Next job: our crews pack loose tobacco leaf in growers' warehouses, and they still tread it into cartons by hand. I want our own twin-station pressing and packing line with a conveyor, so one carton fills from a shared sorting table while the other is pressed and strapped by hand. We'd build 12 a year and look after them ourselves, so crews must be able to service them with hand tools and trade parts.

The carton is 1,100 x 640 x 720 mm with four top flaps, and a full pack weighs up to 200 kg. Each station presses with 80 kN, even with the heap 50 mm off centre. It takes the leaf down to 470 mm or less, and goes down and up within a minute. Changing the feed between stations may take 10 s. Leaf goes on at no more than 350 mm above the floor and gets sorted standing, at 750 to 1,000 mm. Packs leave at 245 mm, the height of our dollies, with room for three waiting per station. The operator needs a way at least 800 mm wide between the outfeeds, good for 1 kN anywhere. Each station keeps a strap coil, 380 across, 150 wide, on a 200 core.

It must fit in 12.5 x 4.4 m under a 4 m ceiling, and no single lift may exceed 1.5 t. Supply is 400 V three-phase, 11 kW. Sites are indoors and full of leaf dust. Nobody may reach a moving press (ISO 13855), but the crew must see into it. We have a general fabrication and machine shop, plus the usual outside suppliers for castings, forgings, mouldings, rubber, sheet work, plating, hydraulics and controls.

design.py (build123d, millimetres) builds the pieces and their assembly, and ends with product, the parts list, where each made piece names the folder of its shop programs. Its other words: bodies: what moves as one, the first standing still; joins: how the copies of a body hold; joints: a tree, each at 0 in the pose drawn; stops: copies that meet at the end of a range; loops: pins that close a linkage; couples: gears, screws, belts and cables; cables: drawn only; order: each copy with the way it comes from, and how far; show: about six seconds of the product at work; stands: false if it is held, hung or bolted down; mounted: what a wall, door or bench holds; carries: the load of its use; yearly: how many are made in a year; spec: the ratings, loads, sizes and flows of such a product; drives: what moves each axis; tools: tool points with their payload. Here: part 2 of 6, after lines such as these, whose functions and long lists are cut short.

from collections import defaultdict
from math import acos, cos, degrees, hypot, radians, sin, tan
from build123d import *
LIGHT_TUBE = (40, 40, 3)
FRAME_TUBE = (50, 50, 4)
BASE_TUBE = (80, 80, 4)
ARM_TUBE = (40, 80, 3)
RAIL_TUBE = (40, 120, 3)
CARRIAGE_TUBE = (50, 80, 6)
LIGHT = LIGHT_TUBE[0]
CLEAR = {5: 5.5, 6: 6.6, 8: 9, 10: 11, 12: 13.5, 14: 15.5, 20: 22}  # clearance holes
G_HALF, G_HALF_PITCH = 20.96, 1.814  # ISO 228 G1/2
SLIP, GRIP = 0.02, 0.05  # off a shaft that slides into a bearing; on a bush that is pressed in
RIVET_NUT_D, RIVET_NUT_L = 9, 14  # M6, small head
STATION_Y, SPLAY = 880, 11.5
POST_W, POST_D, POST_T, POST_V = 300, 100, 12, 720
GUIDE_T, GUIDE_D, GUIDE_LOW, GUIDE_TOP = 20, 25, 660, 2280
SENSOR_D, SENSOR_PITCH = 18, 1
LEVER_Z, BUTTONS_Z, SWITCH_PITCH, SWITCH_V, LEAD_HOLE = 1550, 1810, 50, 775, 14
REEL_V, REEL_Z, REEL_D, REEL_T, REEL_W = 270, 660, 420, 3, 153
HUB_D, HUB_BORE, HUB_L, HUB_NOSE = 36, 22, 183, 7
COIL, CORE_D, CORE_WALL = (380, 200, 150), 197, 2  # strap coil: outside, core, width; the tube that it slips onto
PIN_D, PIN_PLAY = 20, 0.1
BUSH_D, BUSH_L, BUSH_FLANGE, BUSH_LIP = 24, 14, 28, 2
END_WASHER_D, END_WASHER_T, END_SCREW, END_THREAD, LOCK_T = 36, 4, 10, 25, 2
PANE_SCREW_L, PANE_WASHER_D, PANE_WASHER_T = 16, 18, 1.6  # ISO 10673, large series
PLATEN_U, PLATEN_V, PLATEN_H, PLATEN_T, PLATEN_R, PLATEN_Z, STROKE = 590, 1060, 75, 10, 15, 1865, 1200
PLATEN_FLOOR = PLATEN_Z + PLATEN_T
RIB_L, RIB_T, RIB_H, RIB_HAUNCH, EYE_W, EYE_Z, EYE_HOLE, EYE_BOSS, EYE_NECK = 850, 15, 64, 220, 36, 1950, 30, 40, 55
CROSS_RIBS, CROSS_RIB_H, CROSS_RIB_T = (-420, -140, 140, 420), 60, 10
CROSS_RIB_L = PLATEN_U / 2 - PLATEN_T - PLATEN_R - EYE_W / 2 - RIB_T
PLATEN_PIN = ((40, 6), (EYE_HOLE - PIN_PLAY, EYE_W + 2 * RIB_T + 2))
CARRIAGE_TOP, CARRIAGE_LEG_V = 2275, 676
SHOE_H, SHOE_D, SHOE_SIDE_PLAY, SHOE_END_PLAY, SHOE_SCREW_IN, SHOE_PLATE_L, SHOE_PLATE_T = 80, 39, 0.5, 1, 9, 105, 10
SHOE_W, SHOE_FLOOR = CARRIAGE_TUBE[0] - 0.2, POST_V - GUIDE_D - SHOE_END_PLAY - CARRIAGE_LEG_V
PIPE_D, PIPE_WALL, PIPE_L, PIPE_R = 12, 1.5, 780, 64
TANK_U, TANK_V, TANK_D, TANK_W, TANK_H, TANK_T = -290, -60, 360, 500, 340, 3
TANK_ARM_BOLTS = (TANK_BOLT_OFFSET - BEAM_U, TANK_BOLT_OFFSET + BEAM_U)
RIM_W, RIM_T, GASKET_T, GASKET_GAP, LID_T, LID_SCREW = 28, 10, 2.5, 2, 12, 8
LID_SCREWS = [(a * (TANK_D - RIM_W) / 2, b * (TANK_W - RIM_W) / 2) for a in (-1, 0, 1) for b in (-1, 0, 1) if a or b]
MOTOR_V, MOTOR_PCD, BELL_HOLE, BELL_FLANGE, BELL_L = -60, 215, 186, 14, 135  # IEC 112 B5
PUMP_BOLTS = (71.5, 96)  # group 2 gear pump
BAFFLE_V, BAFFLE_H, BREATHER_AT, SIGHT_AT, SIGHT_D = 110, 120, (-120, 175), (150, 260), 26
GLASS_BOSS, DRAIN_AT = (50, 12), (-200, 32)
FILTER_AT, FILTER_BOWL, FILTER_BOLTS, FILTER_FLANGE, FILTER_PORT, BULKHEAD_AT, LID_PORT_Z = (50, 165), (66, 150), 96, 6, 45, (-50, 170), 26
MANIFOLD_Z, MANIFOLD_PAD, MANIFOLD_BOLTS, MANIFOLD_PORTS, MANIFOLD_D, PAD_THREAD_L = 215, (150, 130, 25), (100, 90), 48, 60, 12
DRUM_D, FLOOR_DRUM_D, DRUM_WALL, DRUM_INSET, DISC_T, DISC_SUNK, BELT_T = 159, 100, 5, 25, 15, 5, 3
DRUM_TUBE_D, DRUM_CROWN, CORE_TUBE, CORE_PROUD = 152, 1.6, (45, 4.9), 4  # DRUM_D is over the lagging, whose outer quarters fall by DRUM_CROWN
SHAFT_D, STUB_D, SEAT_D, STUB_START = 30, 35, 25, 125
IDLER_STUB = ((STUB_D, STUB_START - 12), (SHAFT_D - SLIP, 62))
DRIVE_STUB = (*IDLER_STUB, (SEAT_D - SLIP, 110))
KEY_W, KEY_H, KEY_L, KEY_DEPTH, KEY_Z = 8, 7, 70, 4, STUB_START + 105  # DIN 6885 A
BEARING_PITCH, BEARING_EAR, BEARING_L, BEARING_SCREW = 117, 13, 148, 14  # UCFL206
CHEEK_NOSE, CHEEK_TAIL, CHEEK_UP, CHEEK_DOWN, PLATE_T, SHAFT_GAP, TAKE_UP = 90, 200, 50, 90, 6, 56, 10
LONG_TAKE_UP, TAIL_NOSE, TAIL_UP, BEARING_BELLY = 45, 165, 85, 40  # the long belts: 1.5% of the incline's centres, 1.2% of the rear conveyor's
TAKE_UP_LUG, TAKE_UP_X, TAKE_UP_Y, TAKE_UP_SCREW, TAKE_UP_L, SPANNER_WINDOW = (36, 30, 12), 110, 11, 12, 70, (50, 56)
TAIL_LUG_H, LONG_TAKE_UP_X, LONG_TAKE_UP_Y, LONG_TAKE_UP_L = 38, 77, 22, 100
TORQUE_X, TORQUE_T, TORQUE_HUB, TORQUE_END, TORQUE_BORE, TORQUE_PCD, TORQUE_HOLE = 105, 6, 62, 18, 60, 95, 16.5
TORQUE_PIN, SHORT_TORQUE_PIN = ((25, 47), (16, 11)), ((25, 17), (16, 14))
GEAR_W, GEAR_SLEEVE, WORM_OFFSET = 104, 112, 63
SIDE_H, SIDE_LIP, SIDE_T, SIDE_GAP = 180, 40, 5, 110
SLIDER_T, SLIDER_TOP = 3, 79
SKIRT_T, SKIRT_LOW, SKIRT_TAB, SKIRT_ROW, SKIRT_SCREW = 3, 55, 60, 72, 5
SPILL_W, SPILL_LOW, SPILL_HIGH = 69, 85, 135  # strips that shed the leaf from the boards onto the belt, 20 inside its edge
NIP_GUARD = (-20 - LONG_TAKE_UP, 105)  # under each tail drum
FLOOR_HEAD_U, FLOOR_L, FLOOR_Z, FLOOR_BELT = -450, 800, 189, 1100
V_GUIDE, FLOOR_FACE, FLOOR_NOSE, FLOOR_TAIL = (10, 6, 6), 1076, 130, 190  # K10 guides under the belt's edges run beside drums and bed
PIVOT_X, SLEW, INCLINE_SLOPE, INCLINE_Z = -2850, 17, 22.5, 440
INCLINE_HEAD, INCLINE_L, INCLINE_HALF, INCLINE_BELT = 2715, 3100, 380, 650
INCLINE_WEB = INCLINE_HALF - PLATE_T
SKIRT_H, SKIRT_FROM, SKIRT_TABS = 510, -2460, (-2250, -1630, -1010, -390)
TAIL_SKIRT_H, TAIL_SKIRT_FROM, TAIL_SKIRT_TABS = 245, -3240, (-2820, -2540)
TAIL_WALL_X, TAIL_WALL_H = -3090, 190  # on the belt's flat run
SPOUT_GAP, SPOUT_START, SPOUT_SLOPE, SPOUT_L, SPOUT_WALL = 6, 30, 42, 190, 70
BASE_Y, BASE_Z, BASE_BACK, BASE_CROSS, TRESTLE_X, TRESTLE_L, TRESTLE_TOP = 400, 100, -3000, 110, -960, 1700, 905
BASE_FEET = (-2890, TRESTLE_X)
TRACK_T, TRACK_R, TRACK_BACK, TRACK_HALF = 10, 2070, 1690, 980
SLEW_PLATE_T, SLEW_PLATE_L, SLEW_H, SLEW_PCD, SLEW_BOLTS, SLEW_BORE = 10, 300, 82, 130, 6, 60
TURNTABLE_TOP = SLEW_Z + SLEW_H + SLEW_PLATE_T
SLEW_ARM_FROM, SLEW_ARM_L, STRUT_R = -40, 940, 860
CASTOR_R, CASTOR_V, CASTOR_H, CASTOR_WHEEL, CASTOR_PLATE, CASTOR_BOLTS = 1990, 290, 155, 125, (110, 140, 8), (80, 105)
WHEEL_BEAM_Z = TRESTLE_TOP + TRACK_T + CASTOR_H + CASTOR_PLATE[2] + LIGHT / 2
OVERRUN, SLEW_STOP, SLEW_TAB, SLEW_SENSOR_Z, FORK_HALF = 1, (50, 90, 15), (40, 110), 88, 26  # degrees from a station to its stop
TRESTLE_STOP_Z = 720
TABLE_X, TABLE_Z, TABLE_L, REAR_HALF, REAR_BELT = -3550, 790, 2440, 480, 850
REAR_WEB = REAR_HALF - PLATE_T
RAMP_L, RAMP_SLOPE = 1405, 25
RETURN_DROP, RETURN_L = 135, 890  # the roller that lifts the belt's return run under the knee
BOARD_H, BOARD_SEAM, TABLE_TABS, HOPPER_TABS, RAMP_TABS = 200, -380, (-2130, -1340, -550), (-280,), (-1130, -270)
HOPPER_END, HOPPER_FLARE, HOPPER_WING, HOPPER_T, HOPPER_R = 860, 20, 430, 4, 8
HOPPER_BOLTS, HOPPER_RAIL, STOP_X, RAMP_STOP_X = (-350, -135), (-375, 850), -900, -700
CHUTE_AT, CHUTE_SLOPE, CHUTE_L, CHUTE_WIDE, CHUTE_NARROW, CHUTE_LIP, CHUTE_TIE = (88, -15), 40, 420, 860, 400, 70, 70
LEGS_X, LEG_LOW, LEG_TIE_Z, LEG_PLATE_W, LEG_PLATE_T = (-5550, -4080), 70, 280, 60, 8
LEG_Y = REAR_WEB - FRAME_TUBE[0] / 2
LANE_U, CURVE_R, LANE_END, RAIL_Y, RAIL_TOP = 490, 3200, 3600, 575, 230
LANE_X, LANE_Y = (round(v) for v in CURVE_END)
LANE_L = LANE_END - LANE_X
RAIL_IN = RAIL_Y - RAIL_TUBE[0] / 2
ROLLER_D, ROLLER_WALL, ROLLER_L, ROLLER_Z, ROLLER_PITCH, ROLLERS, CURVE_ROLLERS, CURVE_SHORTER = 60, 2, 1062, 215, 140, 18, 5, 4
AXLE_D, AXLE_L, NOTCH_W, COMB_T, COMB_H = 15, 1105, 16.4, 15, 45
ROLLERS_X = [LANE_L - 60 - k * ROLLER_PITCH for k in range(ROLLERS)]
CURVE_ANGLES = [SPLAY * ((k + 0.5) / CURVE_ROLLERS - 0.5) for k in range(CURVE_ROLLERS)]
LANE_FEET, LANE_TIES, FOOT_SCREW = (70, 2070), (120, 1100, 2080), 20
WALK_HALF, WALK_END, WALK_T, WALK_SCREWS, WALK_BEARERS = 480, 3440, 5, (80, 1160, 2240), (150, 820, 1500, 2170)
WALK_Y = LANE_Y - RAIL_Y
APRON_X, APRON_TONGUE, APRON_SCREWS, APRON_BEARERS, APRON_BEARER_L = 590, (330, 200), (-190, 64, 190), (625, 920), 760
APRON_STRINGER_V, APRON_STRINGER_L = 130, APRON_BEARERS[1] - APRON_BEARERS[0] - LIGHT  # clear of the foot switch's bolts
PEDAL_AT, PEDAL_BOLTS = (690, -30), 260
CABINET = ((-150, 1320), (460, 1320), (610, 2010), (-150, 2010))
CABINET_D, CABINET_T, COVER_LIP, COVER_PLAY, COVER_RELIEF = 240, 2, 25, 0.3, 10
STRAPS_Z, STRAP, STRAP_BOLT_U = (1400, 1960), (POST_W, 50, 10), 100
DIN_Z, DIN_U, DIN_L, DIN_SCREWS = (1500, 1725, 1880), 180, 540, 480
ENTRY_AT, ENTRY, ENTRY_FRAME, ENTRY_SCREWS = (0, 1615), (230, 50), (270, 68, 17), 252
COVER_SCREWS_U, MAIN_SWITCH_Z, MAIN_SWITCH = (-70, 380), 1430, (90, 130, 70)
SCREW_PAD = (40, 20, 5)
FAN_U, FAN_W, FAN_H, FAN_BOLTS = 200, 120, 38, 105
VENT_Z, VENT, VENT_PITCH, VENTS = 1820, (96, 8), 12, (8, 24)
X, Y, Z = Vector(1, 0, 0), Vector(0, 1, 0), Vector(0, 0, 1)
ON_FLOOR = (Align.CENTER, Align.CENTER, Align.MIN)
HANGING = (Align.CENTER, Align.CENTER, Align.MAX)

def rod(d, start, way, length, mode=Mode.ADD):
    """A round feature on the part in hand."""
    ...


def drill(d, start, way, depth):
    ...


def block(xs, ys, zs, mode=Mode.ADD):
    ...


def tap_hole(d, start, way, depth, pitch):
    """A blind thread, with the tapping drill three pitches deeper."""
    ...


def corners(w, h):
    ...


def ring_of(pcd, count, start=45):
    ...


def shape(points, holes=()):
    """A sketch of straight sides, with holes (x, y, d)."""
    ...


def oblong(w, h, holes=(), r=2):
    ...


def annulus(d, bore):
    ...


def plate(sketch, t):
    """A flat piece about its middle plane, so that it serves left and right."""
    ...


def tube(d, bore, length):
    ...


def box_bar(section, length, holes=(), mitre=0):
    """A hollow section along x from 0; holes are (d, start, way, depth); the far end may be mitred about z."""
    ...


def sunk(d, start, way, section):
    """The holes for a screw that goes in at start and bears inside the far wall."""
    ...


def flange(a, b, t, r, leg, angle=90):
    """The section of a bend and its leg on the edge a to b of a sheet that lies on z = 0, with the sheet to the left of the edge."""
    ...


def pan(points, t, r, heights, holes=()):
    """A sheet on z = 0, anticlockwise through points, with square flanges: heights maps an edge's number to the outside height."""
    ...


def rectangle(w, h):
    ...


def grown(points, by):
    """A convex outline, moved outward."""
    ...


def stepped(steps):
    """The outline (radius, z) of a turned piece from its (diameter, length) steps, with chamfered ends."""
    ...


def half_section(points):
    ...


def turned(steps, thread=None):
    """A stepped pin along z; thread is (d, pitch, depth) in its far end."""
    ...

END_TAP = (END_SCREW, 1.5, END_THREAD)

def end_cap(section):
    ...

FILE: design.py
def make_reel_hub():
    with BuildPart() as hub:
        revolve(half_section(stepped(((HUB_D, HUB_L),))), Axis.Z)
        drill(HUB_BORE, (0, 0, 0), Z, HUB_L)
        drill(BUSH_D, (0, 0, 0), Z, BUSH_L + 1)
        drill(BUSH_D, (0, 0, HUB_L), -Z, BUSH_L + 1)
    return hub.part


def make_reel_disc():
    return plate(annulus(REEL_D, HUB_D + 0.3), REEL_T)


def make_reel_core():
    return tube(CORE_D, CORE_D - 2 * CORE_WALL, REEL_W)


def make_end_washer():
    return plate(annulus(END_WASHER_D, CLEAR[END_SCREW]), END_WASHER_T)


# ---------------------------------------------------------------- platen
def make_platen():
    bend = 2 * (PLATEN_R + PLATEN_T)
    return pan(rectangle(PLATEN_U - bend, PLATEN_V - bend), PLATEN_T, PLATEN_R, dict.fromkeys(range(4), PLATEN_H))


def make_platen_rib():
    """Two of them carry the platen and form the fork for the rod's eye."""
    eye = EYE_Z - PLATEN_FLOOR
    with BuildSketch() as rib:
        Rectangle(RIB_L, RIB_H, align=(Align.CENTER, Align.MIN))
        add(shape([(-RIB_HAUNCH, RIB_H), (RIB_HAUNCH, RIB_H), (EYE_HOLE, eye + EYE_BOSS), (-EYE_HOLE, eye + EYE_BOSS)]))
        with Locations((0, eye)):
            Circle(EYE_HOLE / 2 + 0.25, mode=Mode.SUBTRACT)
    return plate(rib.sketch, RIB_T)


def make_cross_rib():
    return plate(shape([(0, 0), (CROSS_RIB_L, 0), (CROSS_RIB_L, CROSS_RIB_H / 2), (CROSS_RIB_L / 2, CROSS_RIB_H), (0, CROSS_RIB_H)]), CROSS_RIB_T)


def make_rib_spacer():
    """Carries the cross ribs' moment from one main rib to the other."""
    return plate(oblong(EYE_W, CROSS_RIB_H), CROSS_RIB_T)


def make_guide_arm():
    """Stands on the platen and rises between the crown beams."""
    return box_bar(CARRIAGE_TUBE, CARRIAGE_TOP - PLATEN_FLOOR)


BRIDGE_FROM = RIB_L / 2 + CARRIAGE_TUBE[1]


def make_guide_bridge():
    """Spans the carton's end wall, 33 above its rim at the end of the stroke."""
    return box_bar(CARRIAGE_TUBE, CARRIAGE_LEG_V - CARRIAGE_TUBE[1] - BRIDGE_FROM)


def make_guide_leg():
    """Hangs outside the carton and carries both shoes."""
    return box_bar(CARRIAGE_TUBE, CARRIAGE_TOP - PLATEN_Z)


def make_guide_cap():
    return end_cap(CARRIAGE_TUBE)


SHOE_SLOT, SHOE_HOLE = GUIDE_T + 2 * SHOE_SIDE_PLAY, 8.5


def make_guide_shoe():
    """Bears on three faces of the guide bar; the tips of two bolts keep it between its plates."""
    with BuildPart() as shoe:
        Box(SHOE_W, SHOE_H, SHOE_D, align=HANGING)
        Box(SHOE_SLOT, SHOE_H, SHOE_D - SHOE_FLOOR, align=HANGING, mode=Mode.SUBTRACT)
        drill(SHOE_HOLE, (-SHOE_W / 2, 0, SHOE_SCREW_IN - SHOE_D), X, SHOE_W)
    return shoe.part


def make_shoe_plate():
    """Welded on the leg; it backs a cheek of the shoe."""
    return plate(oblong(SHOE_PLATE_L, SHOE_H, [(SHOE_PLATE_L / 2 - SHOE_D + SHOE_SCREW_IN, 0, 8)], 4), SHOE_PLATE_T)


def make_platen_pin():
    return turned(PLATEN_PIN, END_TAP)


def make_oil_pipe():
    return tube(PIPE_D, PIPE_D - 2 * PIPE_WALL, PIPE_L)


# ---------------------------------------------------------------- oil tank
def make_tank_body():
    """Floor and ends."""
    return pan(rectangle(TANK_D, TANK_W - 4 * TANK_T), TANK_T, TANK_T, {0: TANK_H, 2: TANK_H})


def tank_section():
    with BuildSketch() as section:
        Rectangle(TANK_W - 2 * TANK_T, TANK_H - TANK_T, align=(Align.CENTER, Align.MIN))
        fillet(section.vertices().group_by(Axis.Y)[0], TANK_T)
    return section.sketch


def make_tank_side():
    return plate(tank_section(), TANK_T)


def make_tank_glass_side():
    with BuildSketch() as side:
        add(tank_section())
        with Locations(*[(v, z - TANK_T) for v, z in (SIGHT_AT, DRAIN_AT)]):
            Circle(SIGHT_D / 2, mode=Mode.SUBTRACT)
    return plate(side.sketch, TANK_T)


def make_glass_boss():
    return plate(annulus(GLASS_BOSS[0], G_HALF), GLASS_BOSS[1])


def make_tank_baffle():
    """Keeps the returning oil from the strainer."""
    with BuildSketch() as baffle:
        Rectangle(TANK_D - 4 * TANK_T, BAFFLE_H, align=(Align.CENTER, Align.MIN))
        RectangleRounded(80, 60, 10, mode=Mode.SUBTRACT)
    return plate(baffle.sketch, TANK_T)


def rim_sketch(hole):
    with BuildSketch() as rim:
        add(oblong(TANK_D, TANK_W, [(x, y, hole) for x, y in LID_SCREWS], 4))
        RectangleRounded(TANK_D - 2 * RIM_W, TANK_W - 2 * RIM_W, 10, mode=Mode.SUBTRACT)
    return rim.sketch


def make_tank_rim():
    return plate(rim_sketch(LID_SCREW), RIM_T)


def make_tank_gasket():
    return plate(rim_sketch(CLEAR[LID_SCREW]), GASKET_T)


FILTER_SCREWS = [(FILTER_AT[0] + k * FILTER_BOLTS / 2, FILTER_AT[1]) for k in (-1, 1)]


def make_tank_lid():
    """All the oil leaves and returns through it, so that the walls have no joint under pressure."""
    holes = [(x, y, CLEAR[LID_SCREW]) for x, y in LID_SCREWS] + [(x, MOTOR_V + y, 12) for x, y in ring_of(MOTOR_PCD, 4)] + [(x, y, 6) for x, y in FILTER_SCREWS]
    ports = [(0, MOTOR_V, BELL_HOLE), (*BREATHER_AT, G_HALF), (*BULKHEAD_AT, G_HALF), (*FILTER_AT, FILTER_BOWL[0] + 1)]
    return plate(oblong(TANK_D, TANK_W, ports + holes, 4), LID_T)


def make_tank_arm():
    back = TANK_U - TANK_D / 2
    return box_bar(LIGHT_TUBE, POST_W / 2 - back, [hole for u in TANK_ARM_BOLTS for hole in sunk(8, (u - back, 0, LIGHT / 2), -Z, LIGHT_TUBE)])


def make_manifold_pad():
    """Only carries the manifold; its threads are blind."""
    with BuildPart() as pad:
        extrude(oblong(*MANIFOLD_PAD[:2], r=8), amount=MANIFOLD_PAD[2])
        for x, y in corners(*MANIFOLD_BOLTS):
            tap_hole(8, (x, y, MANIFOLD_PAD[2]), -Z, PAD_THREAD_L, 1.25)
    return pad.part


# ---------------------------------------------------------------- belt conveyors
def make_idler_stub():
    return turned(IDLER_STUB)


def make_drive_stub():
    with BuildPart() as stub:
        add(turned(DRIVE_STUB, END_TAP))
        with BuildSketch(Plane.YZ.offset(SEAT_D / 2 - KEY_DEPTH)):
            with Locations((0, KEY_Z)):
                SlotOverall(KEY_L, KEY_W, rotation=90)
        extrude(amount=KEY_DEPTH, mode=Mode.SUBTRACT)
    return stub.part


DRUM_FACES = {"Floor": FLOOR_FACE, "Incline": 2 * (INCLINE_HALF - DRUM_INSET), "Rear": 2 * (REAR_HALF - DRUM_INSET)}


def drum_shell(d, kind):
    return tube(d, d - 2 * DRUM_WALL, DRUM_FACES[kind])


def drum_core(kind):
    """Runs right through the drum; both stubs are plugged into it, and so stand in line."""
    d, wall = CORE_TUBE
    return tube(d, d - 2 * wall, DRUM_FACES[kind] - 2 * (DISC_SUNK - CORE_PROUD))


def drum_disc(d):
    return plate(annulus(d - 2 * DRUM_WALL - 0.4, CORE_TUBE[0] + 0.2), DISC_T)


def make_floor_drum():
    return drum_shell(FLOOR_DRUM_D, "Floor")


def make_incline_drum():
    return drum_shell(DRUM_TUBE_D, "Incline")


def make_rear_drum():
    return drum_shell(DRUM_TUBE_D, "Rear")


def make_floor_drum_core():
    return drum_core("Floor")


def make_incline_drum_core():
    return drum_core("Incline")


def make_rear_drum_core():
    return drum_core("Rear")


def make_floor_drum_disc():
    return drum_disc(FLOOR_DRUM_D)


def make_drum_disc():
    return drum_disc(DRUM_TUBE_D)


def make_return_roller_tube():
    return tube(ROLLER_D, ROLLER_D - 2 * ROLLER_WALL, RETURN_L)


def make_return_roller_axle():
    """Bolted between the knee plates."""
    with BuildPart() as axle:
        extrude(annulus(AXLE_D, 0), amount=2 * REAR_WEB)
        tap_hole(8, (0, 0, 0), Z, 16, 1.25)
        tap_hole(8, (0, 0, 2 * REAR_WEB), -Z, 16, 1.25)
    return axle.part


def cheek_outline(nose=CHEEK_NOSE, tail=CHEEK_TAIL, up=CHEEK_UP):
    """About the drum's axis, with x toward the middle of the belt."""
    return shape([(-nose, -CHEEK_DOWN), (tail, -CHEEK_DOWN), (tail, up), (-nose, up)])


def cheek_slots():
    """The drum drops in from above, and its bearing slides for the take-up."""
    with BuildSketch() as slots:
        with Locations((0, CHEEK_UP)):
            RectangleRounded(SHAFT_GAP, 2 * CHEEK_UP + STUB_D + 5, 10)
        with GridLocations(BEARING_PITCH, 0, 2, 1):
            SlotCenterToCenter(2 * TAKE_UP, CLEAR[BEARING_SCREW])
    return slots.sketch


def make_bearing_plate():
    with BuildSketch() as cheek:
        add(cheek_outline())
        add(cheek_slots(), mode=Mode.SUBTRACT)
    return plate(cheek.sketch, PLATE_T)


def make_floor_plate():
    """The floor belt's tail bearing plate; its nose carries the threshold, and a window lets a spanner onto the take-up screw."""
    with BuildSketch() as cheek:
        add(cheek_outline(FLOOR_NOSE, FLOOR_TAIL))
        add(cheek_slots(), mode=Mode.SUBTRACT)
        with Locations((TAKE_UP_X + TAKE_UP_LUG[2] / 2, 0)):
            RectangleRounded(*SPANNER_WINDOW, 3, align=(Align.MIN, Align.CENTER), mode=Mode.SUBTRACT)
    return plate(cheek.sketch, PLATE_T)


def make_tail_plate():
    """The long belts' take-up: the drum slides in from the end, and its bearing stands upright on two long slots."""
    with BuildSketch() as cheek:
        add(cheek_outline(TAIL_NOSE, up=TAIL_UP))
        with Locations((SHAFT_GAP / 2, 0)):
            RectangleRounded(2 * TAIL_NOSE, STUB_D + 5, 10, align=(Align.MAX, Align.CENTER), mode=Mode.SUBTRACT)
        with Locations(((TAKE_UP - LONG_TAKE_UP) / 2, 0)), GridLocations(0, BEARING_PITCH, 1, 2):
            SlotCenterToCenter(TAKE_UP + LONG_TAKE_UP, CLEAR[BEARING_SCREW], mode=Mode.SUBTRACT)
    return plate(cheek.sketch, PLATE_T)


SPOUT_ROOT = Vector(DRUM_D / 2 + BELT_T + SPOUT_GAP, 0).rotate(Axis.Z, SPOUT_START - INCLINE_SLOPE)
SPOUT_WAY = X.rotate(Axis.Z, -SPOUT_SLOPE - INCLINE_SLOPE)


def make_head_plate():
    """The incline's head bearing plate, drawn on as the spout's side wall; x toward the head."""
    tip, up = SPOUT_ROOT + SPOUT_WAY * SPOUT_L, Z.cross(SPOUT_WAY)
    spout = [tuple(point)[:2] for point in (tip - up * 10, tip + up * SPOUT_WALL)]
    with BuildSketch() as cheek:
        add(shape([(-CHEEK_TAIL, -CHEEK_DOWN), (CHEEK_NOSE + 25, -CHEEK_DOWN), *spout, (CHEEK_NOSE + 25, CHEEK_UP), (-CHEEK_TAIL, CHEEK_UP)]))
        add(cheek_slots(), mode=Mode.SUBTRACT)
    return plate(cheek.sketch, PLATE_T)


def make_spout():
    """Leads the leaf from the head drum over the carton's back edge."""
    return plate(oblong(SPOUT_L, 2 * INCLINE_WEB), SKIRT_T)


def nip_guard(half):
    return plate(oblong(NIP_GUARD[1] - NIP_GUARD[0], 2 * half, r=4), SKIRT_T)


def make_incline_nip_guard():
    return nip_guard(INCLINE_HALF)


def make_rear_nip_guard():
    return nip_guard(REAR_HALF)


RETURN_AT = Vector(0, -RETURN_DROP).rotate(Axis.Z, RAMP_SLOPE / 2)
MITRE = tan(radians(RAMP_SLOPE / 2))


def on_ramp(x, y):
    """A point of the ramp, as seen from the knee along the table."""
    return tuple(Vector(x, y).rotate(Axis.Z, RAMP_SLOPE))[:2]


def make_knee_plate():
    """Joins table and ramp, and carries the knee drum, at the origin, and the return roller."""
    low = RETURN_AT.Y - 25
    points = [(CHEEK_TAIL, -CHEEK_DOWN), (CHEEK_TAIL, CHEEK_UP), (-CHEEK_UP * MITRE, CHEEK_UP), on_ramp(-CHEEK_TAIL, CHEEK_UP), on_ramp(-CHEEK_TAIL, -CHEEK_DOWN), (RETURN_AT.X + 30, low)]
    with BuildSketch() as knee:
        add(shape(points, [(RETURN_AT.X, RETURN_AT.Y, CLEAR[8])]))
        add(cheek_slots(), mode=Mode.SUBTRACT)
    return plate(knee.sketch, PLATE_T)


def screw_lug(h, screw):
    w, _, t = TAKE_UP_LUG
    return plate(shape([(-w / 2, 0), (w / 2, 0), (w / 2, h), (-w / 2, h)], [(0, screw, TAKE_UP_SCREW)]), t)


def make_take_up_lug():
    """Its screw lies low, to meet the bearing's ear."""
    return screw_lug(TAKE_UP_LUG[1], TAKE_UP_Y)


def make_tail_lug():
    """Its screw meets the upright bearing's belly."""
    return screw_lug(TAIL_LUG_H, LONG_TAKE_UP_Y)


def make_torque_pin():
    return turned(TORQUE_PIN)


def make_short_torque_pin():
    return turned(SHORT_TORQUE_PIN)


def make_torque_arm():
    with BuildSketch() as arm:
        Circle(TORQUE_HUB)
        with Locations((TORQUE_X / 2, 0)):
            SlotCenterToCenter(TORQUE_X, 2 * TORQUE_END)
        Circle(TORQUE_BORE / 2, mode=Mode.SUBTRACT)
        with Locations((TORQUE_X, 0)):
            SlotCenterToCenter(4, TORQUE_HOLE, mode=Mode.SUBTRACT)
        with Locations(*ring_of(TORQUE_PCD, 4)):
            Circle(CLEAR[8] / 2, mode=Mode.SUBTRACT)
    return plate(arm.sketch, TORQUE_T)


def conveyor_side(length, low, high):
    """A folded channel between the drums, outer face on z = 0, head drum on x = 0.
    It is tapped on its middle line at low, and along both edges at high, so that it serves left and right."""
    spots = [(x, 0) for x in low] + [(x, k * SKIRT_ROW) for x in high for k in (-1, 1)]
    half = SIDE_H / 2 - 2 * SIDE_T
    points = [(SIDE_GAP - length, -half), (-SIDE_GAP, -half), (-SIDE_GAP, half), (SIDE_GAP - length, half)]
    return pan(points, SIDE_T, SIDE_T, {0: SIDE_LIP, 2: SIDE_LIP}, [(SKIRT_SCREW, (x, y, 0), Z, SIDE_T) for x, y in spots])


def make_incline_side():
    return conveyor_side(INCLINE_L, SKIRT_TABS + TAIL_SKIRT_TABS, SKIRT_TABS + TAIL_SKIRT_TABS)


def make_table_side():
    return conveyor_side(TABLE_L, (*TABLE_TABS, *HOPPER_TABS, STOP_X - SWITCH_PITCH / 2, STOP_X + SWITCH_PITCH / 2), TABLE_TABS + HOPPER_BOLTS)


def make_ramp_side():
    return conveyor_side(RAMP_L, (*RAMP_TABS, RAMP_STOP_X - SWITCH_PITCH / 2, RAMP_STOP_X + SWITCH_PITCH / 2), RAMP_TABS)


def make_incline_tie():
    return box_bar(LIGHT_TUBE, 2 * (INCLINE_WEB - SIDE_T))


def make_rear_tie():
    return box_bar(LIGHT_TUBE, 2 * (REAR_WEB - SIDE_T))


def slider_bed(length, width):
    return plate(oblong(length - 2 * SIDE_GAP, width, r=10), SLIDER_T)


def make_incline_bed():
    return slider_bed(INCLINE_L, INCLINE_BELT)


def make_table_bed():
    return slider_bed(TABLE_L, REAR_BELT)


def make_ramp_bed():
    return slider_bed(RAMP_L, REAR_BELT)


def skirt(points, tabs, high=None):
    """A side board's outline: a row of screws along the frame's top, and tabs that reach down to screws on its middle line."""
    with BuildSketch() as board:
        add(shape(points))
        with Locations(*[(x, SKIRT_LOW / 2) for x in tabs]):
            RectangleRounded(SKIRT_TAB, SKIRT_LOW + 30, 8)
        with Locations(*[(x, 0) for x in tabs], *[(x, SKIRT_ROW) for x in high or tabs]):
            Circle(CLEAR[SKIRT_SCREW] / 2, mode=Mode.SUBTRACT)
    return board.sketch


def make_skirt():
    """Its head end is cut level and plumb, to pass under the raised platen."""
    slope, end, shoulder = tan(radians(INCLINE_SLOPE)), 55, 360
    nose = end + (shoulder - SKIRT_LOW) * slope
    points = [(SKIRT_FROM, SKIRT_LOW), (end, SKIRT_LOW), (nose, shoulder), (nose - (SKIRT_H - shoulder) / slope, SKIRT_H), (SKIRT_FROM, SKIRT_H)]
    return plate(skirt(points, SKIRT_TABS), SKIRT_T)


def over_tail_plate(length):
    """A board's lower edge, where it steps down behind the tail plate."""
    return [(CHEEK_TAIL + 1 - length, TAIL_UP + 1), (CHEEK_TAIL + 1 - length, SKIRT_LOW)]


def make_tail_skirt():
    end = SKIRT_FROM - 1
    points = [(TAIL_SKIRT_FROM, TAIL_UP + 1), *over_tail_plate(INCLINE_L), (end, SKIRT_LOW), (end, TAIL_SKIRT_H), (TAIL_SKIRT_FROM, TAIL_SKIRT_H)]
    return plate(skirt(points, TAIL_SKIRT_TABS), SKIRT_T)


def make_tail_wall():
    """Shuts the hopper down to 2.5 above the belt, which runs away from it."""
    return plate(oblong(2 * INCLINE_WEB, TAIL_WALL_H - SPILL_LOW), SKIRT_T)


def spill_strip(start, end, lean_start=0, lean_end=0):
    """y runs up its slope; an end leans where it meets the next strip at the knee."""
    width = hypot(SPILL_W, SPILL_HIGH - SPILL_LOW)
    return plate(shape([(start + lean_start * SPILL_LOW, 0), (end + lean_end * SPILL_LOW, 0), (end + lean_end * SPILL_HIGH, width), (start + lean_start * SPILL_HIGH, width)]), SKIRT_T)


def make_incline_spill_strip():
    return spill_strip(SKIRT_FROM, 20)


def make_tail_spill_strip():
    return spill_strip(TAIL_WALL_X + SKIRT_T / 2, SKIRT_FROM - 1)


def make_ramp_spill_strip():
    return spill_strip(-RAMP_L, -1, lean_end=MITRE)


def make_table_spill_strip():
    return spill_strip(1 - TABLE_L, 20, lean_start=-MITRE)

def make_ramp_board():
    tail = -RAMP_L - CHEEK_NOSE
    points = [(tail, TAIL_UP + 1), *over_tail_plate(RAMP_L), (SKIRT_LOW * MITRE - 1, SKIRT_LOW), (BOARD_H * MITRE - 1, BOARD_H), (tail + 200, BOARD_H), (tail, TAIL_UP + 30)]
    return plate(skirt(points, RAMP_TABS), SKIRT_T)


def make_table_board():
    """Its rear end is mitred to the ramp's board, over the knee plate."""
    points = [(1 - TABLE_L - SKIRT_LOW * MITRE, SKIRT_LOW), (BOARD_SEAM - 1, SKIRT_LOW), (BOARD_SEAM - 1, BOARD_H), (1 - TABLE_L - BOARD_H * MITRE, BOARD_H)]
    return plate(skirt(points, TABLE_TABS), SKIRT_T)


def make_hopper_board():
    """Runs on past the table's head beside the chute; its wing flares out to let the incline slew."""
    nose, low, wing_low = CHEEK_NOSE + 5, -160, 10
    points = [(BOARD_SEAM, SKIRT_LOW), (nose, SKIRT_LOW), (nose, low), (380, low), (HOPPER_END - 150, wing_low), (HOPPER_END, wing_low), (HOPPER_END, BOARD_H), (BOARD_SEAM, BOARD_H)]
    with BuildPart() as board:
        extrude(skirt(points, HOPPER_TABS, HOPPER_BOLTS), amount=HOPPER_T, dir=Z)
        wing = flange((HOPPER_END, wing_low), (HOPPER_END, BOARD_H), HOPPER_T, HOPPER_R, HOPPER_WING, HOPPER_FLARE)
        extrude(wing, amount=BOARD_H - wing_low, dir=Y)
        root = Plane((HOPPER_END, 0, HOPPER_R + HOPPER_T)).rotated((0, -HOPPER_FLARE, 0))
        slant = shape([(60, BOARD_H), (HOPPER_WING, wing_low + 25), (HOPPER_WING + 10, wing_low + 25), (HOPPER_WING + 10, BOARD_H)])
        extrude(root * slant, amount=20, both=True, mode=Mode.SUBTRACT)
    return board.part


def make_far_hopper_board():
    with BuildPart() as board:
        add(make_hopper_board())
        mirror(about=Plane.XY, mode=Mode.REPLACE)
    return board.part


def make_hopper_rail():
    """Stiffens the board where it overhangs the table's head."""
    start, end = HOPPER_RAIL
    return box_bar(LIGHT_TUBE, end - start, [hole for x in HOPPER_BOLTS for hole in sunk(SKIRT_SCREW, (x - start, LIGHT / 2, 0), -Y, LIGHT_TUBE)])


def make_chute():
    points = [(0, -CHUTE_WIDE / 2), (CHUTE_L, -CHUTE_NARROW / 2), (CHUTE_L, CHUTE_NARROW / 2), (0, CHUTE_WIDE / 2)]
    return pan(points, SKIRT_T, SKIRT_T, {0: CHUTE_LIP, 2: CHUTE_LIP})


def make_chute_tie():
    return box_bar(LIGHT_TUBE, 2 * REAR_WEB)


def make_table_leg():
    return box_bar(FRAME_TUBE, TABLE_Z - SIDE_H / 2 - LEG_LOW)


def make_leg_tie():
    return box_bar(LIGHT_TUBE, 2 * LEG_Y - FRAME_TUBE[0])


def make_leg_plate():
    return plate(oblong(LEG_PLATE_W, LEG_PLATE_W, [(0, 0, CLEAR[FOOT_SCREW])], 6), LEG_PLATE_T)


# ---------------------------------------------------------------- turntable and trestle
def foot_holes(section, spots):
    return [(CLEAR[FOOT_SCREW], (x, 0, -section[1] / 2), Z, section[2]) for x in spots]


def make_base_beam():
    return box_bar(BASE_TUBE, TRESTLE_X + BASE_TUBE[0] - BASE_BACK, foot_holes(BASE_TUBE, [x - BASE_BACK for x in BASE_FEET]))


def make_base_cross_beam():
    return box_bar(BASE_TUBE, 2 * BASE_Y - BASE_TUBE[0])


def make_trestle_leg():
    """Tapped for an emergency stop."""
    w, h, wall = BASE_TUBE
    holes = [(5, (TRESTLE_STOP_Z + k * SWITCH_PITCH / 2 - BASE_Z - h / 2, -w / 2, 0), Y, wall) for k in (-1, 1)]
    return box_bar(BASE_TUBE, TRESTLE_TOP - BASE_Z - 1.5 * h, holes)


def make_trestle_beam():
    return box_bar(BASE_TUBE, TRESTLE_L)


def make_track():
    """About the pivot."""
    with BuildSketch() as track:
        Circle(TRACK_R)
        with Locations((TRACK_BACK, 0)):
            Rectangle(TRACK_R, 2 * TRACK_HALF, align=(Align.MIN, Align.CENTER), mode=Mode.INTERSECT)
    return plate(track.sketch, TRACK_T)


def make_slew_stop():
    """Stands across the track's end; the castor meets it just past the station."""
    return plate(oblong(*SLEW_STOP[:2]), SLEW_STOP[2])


def make_sensor_tab():
    """Stands on the track and holds a safety switch, which sees the outer castor's fork at the station."""
    w, h = SLEW_TAB
    return plate(oblong(w, h, [(0, SLEW_SENSOR_Z - h / 2, SENSOR_D)]), POST_T)


def slew_plate(width):
    holes = [(0, 0, SLEW_BORE), *((x, y, CLEAR[12]) for x, y in ring_of(SLEW_PCD, SLEW_BOLTS, 90))]
    return plate(oblong(SLEW_PLATE_L, width, holes, 10), SLEW_PLATE_T)


def make_slew_base_plate():
    return slew_plate(SLEW_PLATE_L + 80)


def make_turntable():
    return slew_plate(2 * INCLINE_WEB)


def make_slew_arm():
    return box_bar(ARM_TUBE, SLEW_ARM_L)


def incline_height(r, above=0):
    """The height at radius r of the line that runs so far above the incline's middle."""
    return INCLINE_Z + r * tan(radians(INCLINE_SLOPE)) + above / cos(radians(INCLINE_SLOPE))


STRUT_L = incline_height(STRUT_R, -SIDE_H / 2) - TURNTABLE_TOP - ARM_TUBE[1]


def make_slew_strut():
    return box_bar(LIGHT_TUBE, STRUT_L, mitre=INCLINE_SLOPE)


def make_pivot_gusset():
    a, b, low = SLEW_ARM_FROM + 15, 110, TURNTABLE_TOP + 15
    return plate(shape([(a, low), (b, low), (b, incline_height(b, 40)), (a, incline_height(a, 40))]), PLATE_T)


def make_wheel_hanger():
    a, b, low = CASTOR_R - 220, CASTOR_R + 40, WHEEL_BEAM_Z - LIGHT / 2 - 8
    return plate(shape([(a, low), (b, low), (b, incline_height(b, 40)), (a, incline_height(a, 40))]), PLATE_T)


def make_wheel_beam():
    return box_bar(LIGHT_TUBE, 2 * INCLINE_WEB)


def make_castor_plate():
    return plate(oblong(*CASTOR_PLATE[:2], [(x, y, 8) for x, y in corners(*CASTOR_BOLTS)], 8), CASTOR_PLATE[2])


# ---------------------------------------------------------------- lanes and walkway
def walk_holes(spots):
    return [(RIVET_NUT_D, (x, 0, RAIL_TUBE[1] / 2), -Z, RAIL_TUBE[2]) for x in spots]


def make_lane_rail():
    return box_bar(RAIL_TUBE, LANE_L, foot_holes(RAIL_TUBE, LANE_FEET))


def make_walkway_rail():
    return box_bar(RAIL_TUBE, LANE_L, foot_holes(RAIL_TUBE, LANE_FEET) + walk_holes(WALK_SCREWS))


def chord(k):
    """The length of the curve's outer (1) or inner (-1) rail."""
    return 2 * (CURVE_R + k * RAIL_Y) * sin(radians(SPLAY / 2))


def make_long_curve_rail():
    return box_bar(RAIL_TUBE, chord(1), mitre=SPLAY / 2)


def make_short_curve_rail():
    """Drilled above and below, so that it serves both lanes."""
    _, h, wall = RAIL_TUBE
    return box_bar(RAIL_TUBE, chord(-1), [(RIVET_NUT_D, (chord(-1) / 2 + x, 0, k * h / 2), -k * Z, wall) for x in APRON_SCREWS for k in (-1, 1)], SPLAY / 2)


def comb(start, end, spots):
    """The notched strip that the roller axles drop into; its top edge is y = 0."""
    with BuildSketch() as strip:
        add(shape([(start, -COMB_H), (end, -COMB_H), (end, 0), (start, 0)]))
        with Locations(*[(x, 0) for x in spots]):
            RectangleRounded(NOTCH_W, 2 * (RAIL_TOP - ROLLER_Z) + AXLE_D, 3, mode=Mode.SUBTRACT)
    return plate(strip.sketch, COMB_T)


def make_lane_comb():
    return comb(5, LANE_L - 5, ROLLERS_X)


def comb_radius(k):
    return (CURVE_R + k * RAIL_Y) * cos(radians(SPLAY / 2)) - k * (RAIL_TUBE[0] + COMB_T) / 2


def curve_comb(k):
    return comb(8 - chord(k) / 2, chord(k) / 2 - 8, [comb_radius(k) * tan(radians(a)) for a in CURVE_ANGLES])


def make_long_curve_comb():
    return curve_comb(1)


def make_short_curve_comb():
    return curve_comb(-1)


def make_lane_tie():
    return box_bar(LIGHT_TUBE, 2 * RAIL_IN)


CURVE_GAUGE = 2 * RAIL_Y * cos(radians(SPLAY / 2)) - RAIL_TUBE[0]


def make_curve_tie():
    """Holds the free ends of the curve's rails to gauge, so that the axles keep 8 of their seats at the least."""
    return box_bar(LIGHT_TUBE, CURVE_GAUGE)


def make_roller_tube():
    return tube(ROLLER_D, ROLLER_D - 2 * ROLLER_WALL, ROLLER_L)


def make_curve_roller_tube():
    return tube(ROLLER_D, ROLLER_D - 2 * ROLLER_WALL, ROLLER_L - CURVE_SHORTER)


def make_roller_axle():
    return tube(AXLE_D, 0, AXLE_L)


def make_curve_roller_axle():
    return tube(AXLE_D, 0, AXLE_L - CURVE_SHORTER)


WALKWAY_SCREWS = [(LANE_X + x, k * WALK_Y) for x in WALK_SCREWS for k in (-1, 1)]
APRON_HOLES = [(LANE_X - (chord(-1) / 2 - x) * cos(radians(SPLAY / 2)), k * (WALK_Y - (chord(-1) / 2 - x) * sin(radians(SPLAY / 2)))) for x in APRON_SCREWS for k in (-1, 1)]
PEDAL_HOLES = [(PEDAL_AT[0], PEDAL_AT[1] + k * PEDAL_BOLTS / 2) for k in (-1, 1)]


def make_walkway():
    points = [(LANE_X + 1, -WALK_HALF), (WALK_END, -WALK_HALF), (WALK_END, WALK_HALF), (LANE_X + 1, WALK_HALF)]
    return plate(shape(points, [(x, y, CLEAR[6]) for x, y in WALKWAY_SCREWS]), WALK_T)


def make_apron():
    """The walkway's front plate, with a tongue between the presses."""
    tip, half = APRON_TONGUE
    side = [(tip, half - 40), (APRON_X, half + 20), (APRON_X, WALK_HALF - (LANE_X - APRON_X) * tan(radians(SPLAY / 2))), (LANE_X, WALK_HALF)]
    return plate(shape([(x, -y) for x, y in side] + side[::-1], [(x, y, CLEAR[6]) for x, y in APRON_HOLES + PEDAL_HOLES]), WALK_T)


WALK_BEARER_L = 2 * WALK_Y - RAIL_TUBE[0] - 6


def make_walkway_bearer():
    return box_bar(LIGHT_TUBE, WALK_BEARER_L)


def make_apron_bearer():
    return box_bar(LIGHT_TUBE, APRON_BEARER_L)


def make_apron_stringer():
    """Runs lengthwise: two under the tongue, and two in line with them between the bearers."""
    return box_bar(LIGHT_TUBE, APRON_STRINGER_L)


# ---------------------------------------------------------------- cabinet: x is u, y is down, z points away from the post
CABINET_BASE = grown([(u, -z) for u, z in CABINET[::-1]], -2 * CABINET_T)
CABINET_SLANT = Vector(*CABINET_BASE[2]) - Vector(*CABINET_BASE[1])
CABINET_LOW, CABINET_TOP, CABINET_BACK = CABINET[0][1], CABINET[2][1], CABINET[0][0]
COVER_SCREW_D = CABINET_D + CABINET_T - COVER_LIP + 9


def make_cabinet_strap():
    return plate(oblong(*STRAP[:2], [(k * STRAP_BOLT_U, 0, 8) for k in (-1, 1)]), STRAP[2])


def make_cabinet():
    """The fan blows in through the slots in the floor, and the air leaves high in the back wall."""
    holes = [(CLEAR[8], (k * STRAP_BOLT_U, -z, 0), Z, CABINET_T) for z in STRAPS_Z for k in (-1, 1)]
    holes += [(CLEAR[5], (DIN_U + k * DIN_SCREWS / 2, -z, 0), Z, CABINET_T) for z in DIN_Z for k in (-1, 1)]
    holes += [(CLEAR[5], (u, -z, COVER_SCREW_D), way, CABINET_T) for u in COVER_SCREWS_U for z, way in ((CABINET_LOW, -Y), (CABINET_TOP, Y))]
    holes += [(CLEAR[5], (FAN_U + x, -CABINET_LOW, CABINET_D / 2 + y), -Y, CABINET_T) for x, y in corners(FAN_BOLTS, FAN_BOLTS)]
    holes += [(d, (CABINET_BACK, k * SWITCH_PITCH / 2 - MAIN_SWITCH_Z, CABINET_D / 2), X, CABINET_T) for k, d in ((-1, CLEAR[6]), (0, LEAD_HOLE), (1, CLEAR[6]))]
    holes += [(CLEAR[5], (ENTRY_AT[0] + k * ENTRY_SCREWS / 2, -ENTRY_AT[1], 0), Z, CABINET_T) for k in (-1, 1)]
    with BuildPart() as box:
        add(pan(CABINET_BASE, CABINET_T, CABINET_T, dict.fromkeys((0, 2, 3), CABINET_D - CABINET_T), holes))
        extrude(Pos(ENTRY_AT[0], -ENTRY_AT[1]) * oblong(*ENTRY, r=12), amount=CABINET_T, mode=Mode.SUBTRACT)
        for spot, way, count in (((FAN_U, -CABINET_LOW), -Y, VENTS[0]), ((CABINET_BACK, -VENT_Z), X, VENTS[1])):
            with BuildSketch(Plane((*spot, CABINET_D / 2), x_dir=Z, z_dir=way)):
                with GridLocations(0, VENT_PITCH, 1, count):
                    SlotOverall(*VENT)
            extrude(amount=CABINET_T, mode=Mode.SUBTRACT)
    return box.part


def make_screw_pad():
    """Gives a screw enough thread behind the cabinet's thin sheet."""
    return plate(oblong(*SCREW_PAD[:2], [(0, 0, 5)]), SCREW_PAD[2])


def make_cabinet_front():
    """The slanted wall is welded in, as the brake's punch can't reach into its sharp corner."""
    return plate(oblong(CABINET_SLANT.length, CABINET_D - CABINET_T), CABINET_T)


def make_cabinet_cover():
    """x is u, y is up, z points toward the post."""
    out, rise = COVER_PLAY + CABINET_T, CABINET_D + CABINET_T - COVER_SCREW_D
    holes = [(CLEAR[5], (u, z, rise), way, CABINET_T) for u in COVER_SCREWS_U for z, way in ((CABINET_LOW - out, Y), (CABINET_TOP + out, -Y))]
    a, b, c, d = grown(list(CABINET), COVER_PLAY - CABINET_T)
    return pan([a, b, c, (c[0] - COVER_RELIEF, c[1]), d], CABINET_T, CABINET_T, dict.fromkeys((0, 1, 3, 4), COVER_LIP), holes)


# ---------------------------------------------------------------- bought parts, to their catalogue sizes
HEXAGON = {5: (8, 3.5, 4.7), 6: (10, 4, 5.2), 8: (13, 5.3, 6.8), 10: (16, 6.4, 8.4), 12: (18, 7.5, 10.8), 14: (21, 8.8, 12.8), 20: (30, 12.5, 18)}  # flats, head, nut
SOCKET = {5: (8.5, 4), 6: (10, 5), 8: (13, 6), 10: (16, 8)}  # head, key
BUTTON = {5: (9.5, 2.75, 3), 6: (10.5, 3.3, 4)}  # head, height, key
THIN_NUT, G_THREE_QUARTER, FITTING_L, FOOT_TOP, SET_SCREW_Z = 10, 26.44, 12, 132, 35.5


def hexagon(flats, z, height, mode=Mode.ADD):
    with BuildSketch(Plane.XY.offset(z)) as sketch:
        RegularPolygon(flats / 2, 6, major_radius=False)
    extrude(sketch.sketch, amount=height, mode=mode)


def hex_bolt(d, length):
    with BuildPart() as bolt:
        hexagon(HEXAGON[d][0], 0, HEXAGON[d][1])
        Cylinder(d / 2, length, align=HANGING)
    return bolt.part


def cap_screw(d, length):
    with BuildPart() as screw:
        Cylinder(SOCKET[d][0] / 2, d, align=ON_FLOOR)
        Cylinder(d / 2, length, align=HANGING)
        hexagon(SOCKET[d][1], 0.45 * d, d, Mode.SUBTRACT)
    return screw.part


def button_screw(d, length):
    head, height, key = BUTTON[d]
    with BuildPart() as screw:
        Cone(head / 2, head / 4, height, align=ON_FLOOR)
        Cylinder(d / 2, length, align=HANGING)
        hexagon(key, height / 3, height, Mode.SUBTRACT)
    return screw.part


def make_pane_screw():
    """A button head screw whose captive washer bears on z = 0."""
    with BuildPart() as screw:
        Cylinder(PANE_WASHER_D / 2, PANE_WASHER_T, align=ON_FLOOR)
        with Locations((0, 0, PANE_WASHER_T)):
            add(button_screw(6, PANE_SCREW_L))
    return screw.part


def set_screw(d, length):
    with BuildPart() as screw:
        Cylinder(d / 2, length, align=HANGING)
        hexagon(d / 2, -0.4 * d, d, Mode.SUBTRACT)
    return screw.part


def nut(d, height=None):
    with BuildPart() as part:
        hexagon(HEXAGON[d][0], 0, height or HEXAGON[d][2])
        drill(d, (0, 0, 0), Z, 2 * d)
    return part.part


def make_levelling_foot():
    with BuildPart() as foot:
        revolve(half_section([(50, 0), (50, 6), (20, 14), (15, 24), (FOOT_SCREW / 2, 24), (FOOT_SCREW / 2, FOOT_TOP)]), Axis.Z)
        drill(11, (38, 0, 0), Z, 14)
    return foot.part


def make_bush():
    with BuildPart() as bush:
        revolve(half_section([(BUSH_FLANGE / 2, 0), (BUSH_FLANGE / 2, BUSH_LIP), ((BUSH_D + GRIP) / 2, BUSH_LIP), ((BUSH_D + GRIP) / 2, BUSH_LIP + BUSH_L)]), Axis.Z)
        drill(PIN_D, (0, 0, 0), Z, BUSH_LIP + BUSH_L)
    return bush.part


COLLAR_D, COLLAR_L = 56, 16  # DIN 705 A


def make_reel_collar():
    with BuildPart() as collar:
        extrude(annulus(COLLAR_D, HUB_D + 0.1), amount=COLLAR_L)
        drill(8, (0, 0, COLLAR_L / 2), X, COLLAR_D)
    return collar.part


def make_bearing_housing():
    ear = (BEARING_L - BEARING_PITCH) / 2
    with BuildPart() as housing:
        with BuildSketch():
            SlotCenterToCenter(BEARING_PITCH, 2 * ear)
            add(shape([(-64, 14), (-64, -14), (-17, -36), (17, -36), (64, -14), (64, 14), (17, 36), (-17, 36)]))
        extrude(amount=BEARING_EAR)
        Cylinder(BEARING_BELLY, 31, align=ON_FLOOR)
        chamfer(housing.edges().sort_by(Axis.Z)[-1], 3)
        rod(7, (20, 20, 21), (1, 1, 0), 20)
        drill(44.1, (0, 0, 0), Z, 31)
        drill(52.1, (0, 0, 10.95), Z, 14.1)
        for k in (-1, 1):
            drill(16, (k * BEARING_PITCH / 2, 0, 0), Z, BEARING_EAR)
    return housing.part


def make_bearing_ring():
    with BuildPart() as ring:
        rod(44, (0, 0, 2), Z, 38)
        rod(52, (0, 0, 11), Z, 14)
        drill(SHAFT_D, (0, 0, 0), Z, 40)
        drill(6, (0, 0, SET_SCREW_Z), X, 22)
    return ring.part


def make_roller_bearing():
    """The flange lies on the tube's end, z = 0."""
    with BuildPart() as shell:
        rod(ROLLER_D, (0, 0, 0), Z, 2)
        rod(ROLLER_D - 2 * ROLLER_WALL + 0.08, (0, 0, 0), -Z, 18)
        drill(22.1, (0, 0, 2), -Z, 20)
        drill(26.1, (0, 0, -3.95), -Z, 8.1)
    return shell.part


def make_roller_bearing_ring():
    with BuildPart() as ring:
        rod(22, (0, 0, 6), -Z, 24)
        rod(26, (0, 0, -4), -Z, 8)
        drill(AXLE_D, (0, 0, 6), -Z, 24)
    return ring.part


def finned(d, count):
    with BuildSketch() as section:
        Circle(d / 2 - 11)
        with PolarLocations(d / 2 - 8, count):
            Rectangle(16, 4)
    return section.sketch


def gearmotor(motor_d, motor_l):
    """Worm reducer size 63: output along z, the motor along x."""
    neck = 145
    with BuildPart() as unit:
        extrude(Pos(0, 15, 0) * oblong(144, 174, r=14), amount=GEAR_W / 2, both=True)
        rod(84, (72, WORM_OFFSET, 0), X, 35)
        rod(120, (107, WORM_OFFSET, 0), X, neck - 107)
        extrude(Plane((neck, WORM_OFFSET, 0), x_dir=Y, z_dir=X) * finned(motor_d, 12), amount=motor_l - 65)
        rod(motor_d, (neck + motor_l - 65, WORM_OFFSET, 0), X, 65)
        block((neck + 10, neck + 100), (WORM_OFFSET, WORM_OFFSET + motor_d / 2 + 35), (-42, 42))
        drill(40.1, (0, 0, -GEAR_W / 2), Z, GEAR_W)
        drill(100.1, (0, 0, -15.05), Z, 30.1)
        for k in (-1, 1):
            for x, y in ring_of(TORQUE_PCD, 4):
                drill(8, (x, y, k * GEAR_W / 2), -k * Z, 16)
    return unit.part


def make_gear_sleeve():
    with BuildPart() as sleeve:
        Cylinder(20, GEAR_SLEEVE)
        Cylinder(50, 30)
        Cylinder(SEAT_D / 2, GEAR_SLEEVE, mode=Mode.SUBTRACT)
        block((0, SEAT_D / 2 + KEY_H - KEY_DEPTH + 0.3), (-KEY_W / 2, KEY_W / 2), (-GEAR_SLEEVE / 2, GEAR_SLEEVE / 2), Mode.SUBTRACT)
    return sleeve.part


def make_key():
    with BuildPart() as key:
        with BuildSketch(Plane.YZ):
            SlotOverall(KEY_L, KEY_W, rotation=90)
        extrude(amount=KEY_H)
    return key.part


def belt_line(wheels):
    """The area inside a line that runs anticlockwise round wheels (centre, radius); a wheel outside it has a negative radius."""
    turns = []
    for (a, r), (b, s) in zip(wheels, wheels[1:] + wheels[:1]):
        turns.append(X.get_signed_angle(b - a, Z) - degrees(acos((r - s) / (b - a).length)))
    on = lambda wheel, angle: wheel[0] + X.rotate(Axis.Z, angle) * wheel[1]
    with BuildSketch() as area:
        with BuildLine():
            for k, wheel in enumerate(wheels):
                wrap = (turns[k] - turns[k - 1]) % 360 - 360 * (wheel[1] < 0)
                ThreePointArc(*(on(wheel, turns[k - 1] + wrap * part) for part in (0, 0.5, 1)))
                Line(on(wheel, turns[k]), on(wheels[(k + 1) % len(wheels)], turns[k]))
        make_face()
    return area.sketch


def band(wheels, t, width):
    with BuildPart() as loop:
        with BuildSketch(Plane.XZ):
            add(belt_line([(centre, r + t) for centre, r in wheels]))
            add(belt_line(wheels), mode=Mode.SUBTRACT)
        extrude(amount=width / 2, both=True)
    return loop.part


def two_drums(length, d):
    return [(Vector(0, 0), d / 2), (Vector(-length, 0), d / 2)]


def make_floor_belt():
    width, _, height = V_GUIDE
    with BuildPart() as loop:
        add(band(two_drums(FLOOR_L, FLOOR_DRUM_D), BELT_T, FLOOR_BELT))
        with Locations(*[(0, k * (FLOOR_BELT - width) / 2, 0) for k in (-1, 1)]):
            add(band(two_drums(FLOOR_L, FLOOR_DRUM_D - 2 * height), height, width))
    return loop.part


def make_incline_belt():
    return band(two_drums(INCLINE_L, DRUM_D), BELT_T, INCLINE_BELT)


def make_table_belt():
    """One belt climbs the ramp, runs over the knee drum and along the table."""
    knee = Vector(-TABLE_L, 0)
    return band([*two_drums(TABLE_L, DRUM_D), (knee + Vector(on_ramp(-RAMP_L, 0)), DRUM_D / 2), (knee + RETURN_AT, -ROLLER_D / 2 - BELT_T)], BELT_T, REAR_BELT)


def lagging(kind):
    """Grips the belt, and its crown centres it."""
    face, bore, r, end = DRUM_FACES[kind], DRUM_TUBE_D / 2 + 0.05, DRUM_D / 2, (DRUM_D - DRUM_CROWN) / 2
    with BuildPart() as sleeve:
        revolve(Plane.XZ * shape([(bore, 0), (end, 0), (r, face / 4), (r, 3 * face / 4), (end, face), (bore, face)]), Axis.Z)
    return sleeve.part


SLEW_MOTOR_AT = (330, -125, 25)


def make_slew_drive():
    x, y, z = SLEW_MOTOR_AT
    with BuildPart() as case:
        rod(220, (0, 0, 0), Z, SLEW_H - 18)
        rod(70, (-125, y + 10, 38), X, 290)
        block((160, 215), (y - 50, y + 50), (z - 50, z + 52))
        extrude(Plane((215, y, z), x_dir=Y, z_dir=X) * finned(108, 12), amount=130)
        rod(108, (345, y, z), X, 55)
        block((x - 90, x - 10), (y - 90, y), (z - 35, z + 35))
        drill(SLEW_BORE, (0, 0, 0), Z, SLEW_H)
        drill(165.2, (0, 0, 24.9), Z, SLEW_H)
        drill(185.2, (0, 0, 34.9), Z, 20.2)
        for a, b in ring_of(SLEW_PCD, SLEW_BOLTS, 90):
            drill(12, (a, b, 0), Z, 20)
    return case.part


def make_slew_ring():
    with BuildPart() as ring:
        rod(165, (0, 0, 25), Z, SLEW_H - 25)
        rod(185, (0, 0, 35), Z, 20)
        drill(SLEW_BORE, (0, 0, 0), Z, SLEW_H)
        for x, y in ring_of(SLEW_PCD, SLEW_BOLTS, 90):
            drill(12, (x, y, SLEW_H), -Z, 20)
    return ring.part


CASTOR_DROP = CASTOR_H - CASTOR_WHEEL / 2


def make_castor_fork():
    with BuildPart() as fork:
        extrude(oblong(105, 135, [(x, y, CLEAR[8]) for x, y in corners(*CASTOR_BOLTS)], 10), amount=-4)
        for x in (-FORK_HALF, FORK_HALF - 4):
            extrude(Plane.YZ.offset(x) * shape([(-42, -4), (-16, -CASTOR_DROP - 16), (16, -CASTOR_DROP - 16), (42, -4)]), amount=4, dir=X)
        rod(15, (-30, 0, -CASTOR_DROP), X, 60)
    return fork.part


def make_castor_wheel():
    with BuildPart() as wheel:
        Cylinder(CASTOR_WHEEL / 2, 38)
        fillet(wheel.edges().filter_by(GeomType.CIRCLE), 5)
        Cylinder(16, 43.6)
        Cylinder(7.55, 44, mode=Mode.SUBTRACT)
    return wheel.part


def make_pump_motor():
    """IEC 112 B5; the flange's face is z = 0."""
    with BuildPart() as motor:
        rod(212, (0, 0, 245), Z, 88)
        fillet(motor.edges().sort_by(Axis.Z)[-1], 28)
        extrude(Pos(0, 0, 66) * finned(212, 24), amount=179)
        rod(170, (0, 0, 0), Z, 66)
        rod(250, (0, 0, 0), Z, BELL_FLANGE)
        rod(180, (0, 0, 0), -Z, 4)
        block((60, 148), (-50, 50), (75, 185))
        drill(30.1, (0, 0, -4), Z, 284)
        drill(100.1, (0, 0, 79.95), Z, 140.1)
        for x, y in ring_of(MOTOR_PCD, 4):
            drill(14.5, (x, y, 0), Z, BELL_FLANGE)
    return motor.part


def make_pump_motor_rotor():
    with BuildPart() as rotor:
        rod(30, (0, 0, 0), Z, 279)
        rod(100, (0, 0, 80), Z, 140)
        rod(28, (0, 0, 0), -Z, 60)
        block((0, 17), (-4, 4), (-58, -8))
    return rotor.part


def make_bell_housing():
    with BuildPart() as bell:
        revolve(half_section([(125, 0), (125, -BELL_FLANGE), (90, -BELL_FLANGE), (75, -BELL_L)]), Axis.Z)
        revolve(half_section([(90.05, 0), (90.05, -5), (82, -5), (69, 14 - BELL_L)]), Axis.Z, mode=Mode.SUBTRACT)
        drill(36.6, (0, 0, 0), -Z, BELL_L)
        for x, y in ring_of(MOTOR_PCD, 4):
            drill(CLEAR[12], (x, y, 0), -Z, BELL_FLANGE)
        for x, y in corners(*PUMP_BOLTS):
            drill(8, (x, y, -BELL_L), Z, 14)
    return bell.part


def claws(count, angle, start, z):
    for k in range(count):
        with Locations(Pos(0, 0, z) * Rot(0, 0, start + k * 360 / count)):
            add(revolve(Plane.XZ * shape([(15, 0), (27.5, 0), (27.5, 18), (15, 18)]), Axis.Z, angle, mode=Mode.PRIVATE))


def make_motor_hub():
    with BuildPart() as hub:
        rod(55, (0, 0, -62), Z, 30)
        claws(4, 30, 0, -80)
        drill(28 - SLIP, (0, 0, -62), Z, 30)
        block((0, 17.3), (-4, 4), (-62, -32), Mode.SUBTRACT)
    return hub.part


def make_spider():
    with BuildPart() as spider:
        rod(30, (0, 0, -80), Z, 18)
        claws(8, 15, 30, -80)
        drill(22, (0, 0, -80), Z, 18)
    return spider.part


def make_pump_hub():
    with BuildPart() as hub:
        rod(55, (0, 0, -118), Z, 38)
        claws(4, 30, 45, -80)
        drill(18 - SLIP, (0, 0, -118), Z, 38)
        block((0, 11.8), (-3, 3), (-118, -80), Mode.SUBTRACT)
    return hub.part


PUMP_W, PUMP_PORT_Z, PUMP_FLANGE = 88, -60, 16


def make_gear_pump():
    with BuildPart() as pump:
        extrude(oblong(92, 116, [(x, y, CLEAR[8]) for x, y in corners(*PUMP_BOLTS)], 10), amount=-PUMP_FLANGE)
        extrude(oblong(PUMP_W, 78, r=18), amount=-105)
        rod(36.5, (0, 0, 0), Z, 5)
        drill(18.1, (0, 0, 5), -Z, 95)
        drill(36.1, (0, 0, PUMP_PORT_Z - 7.05), Z, 14.1)
        drill(G_THREE_QUARTER, (PUMP_W / 2, 0, PUMP_PORT_Z), -X, 16)
        drill(G_HALF, (-PUMP_W / 2, 0, PUMP_PORT_Z), X, 16)
    return pump.part


def make_pump_shaft():
    with BuildPart() as shaft:
        rod(18, (0, 0, -89), Z, 135)
        rod(36, (0, 0, PUMP_PORT_Z - 7), Z, 14)
        block((0, 11.5), (-3, 3), (20, 44))
    return shaft.part
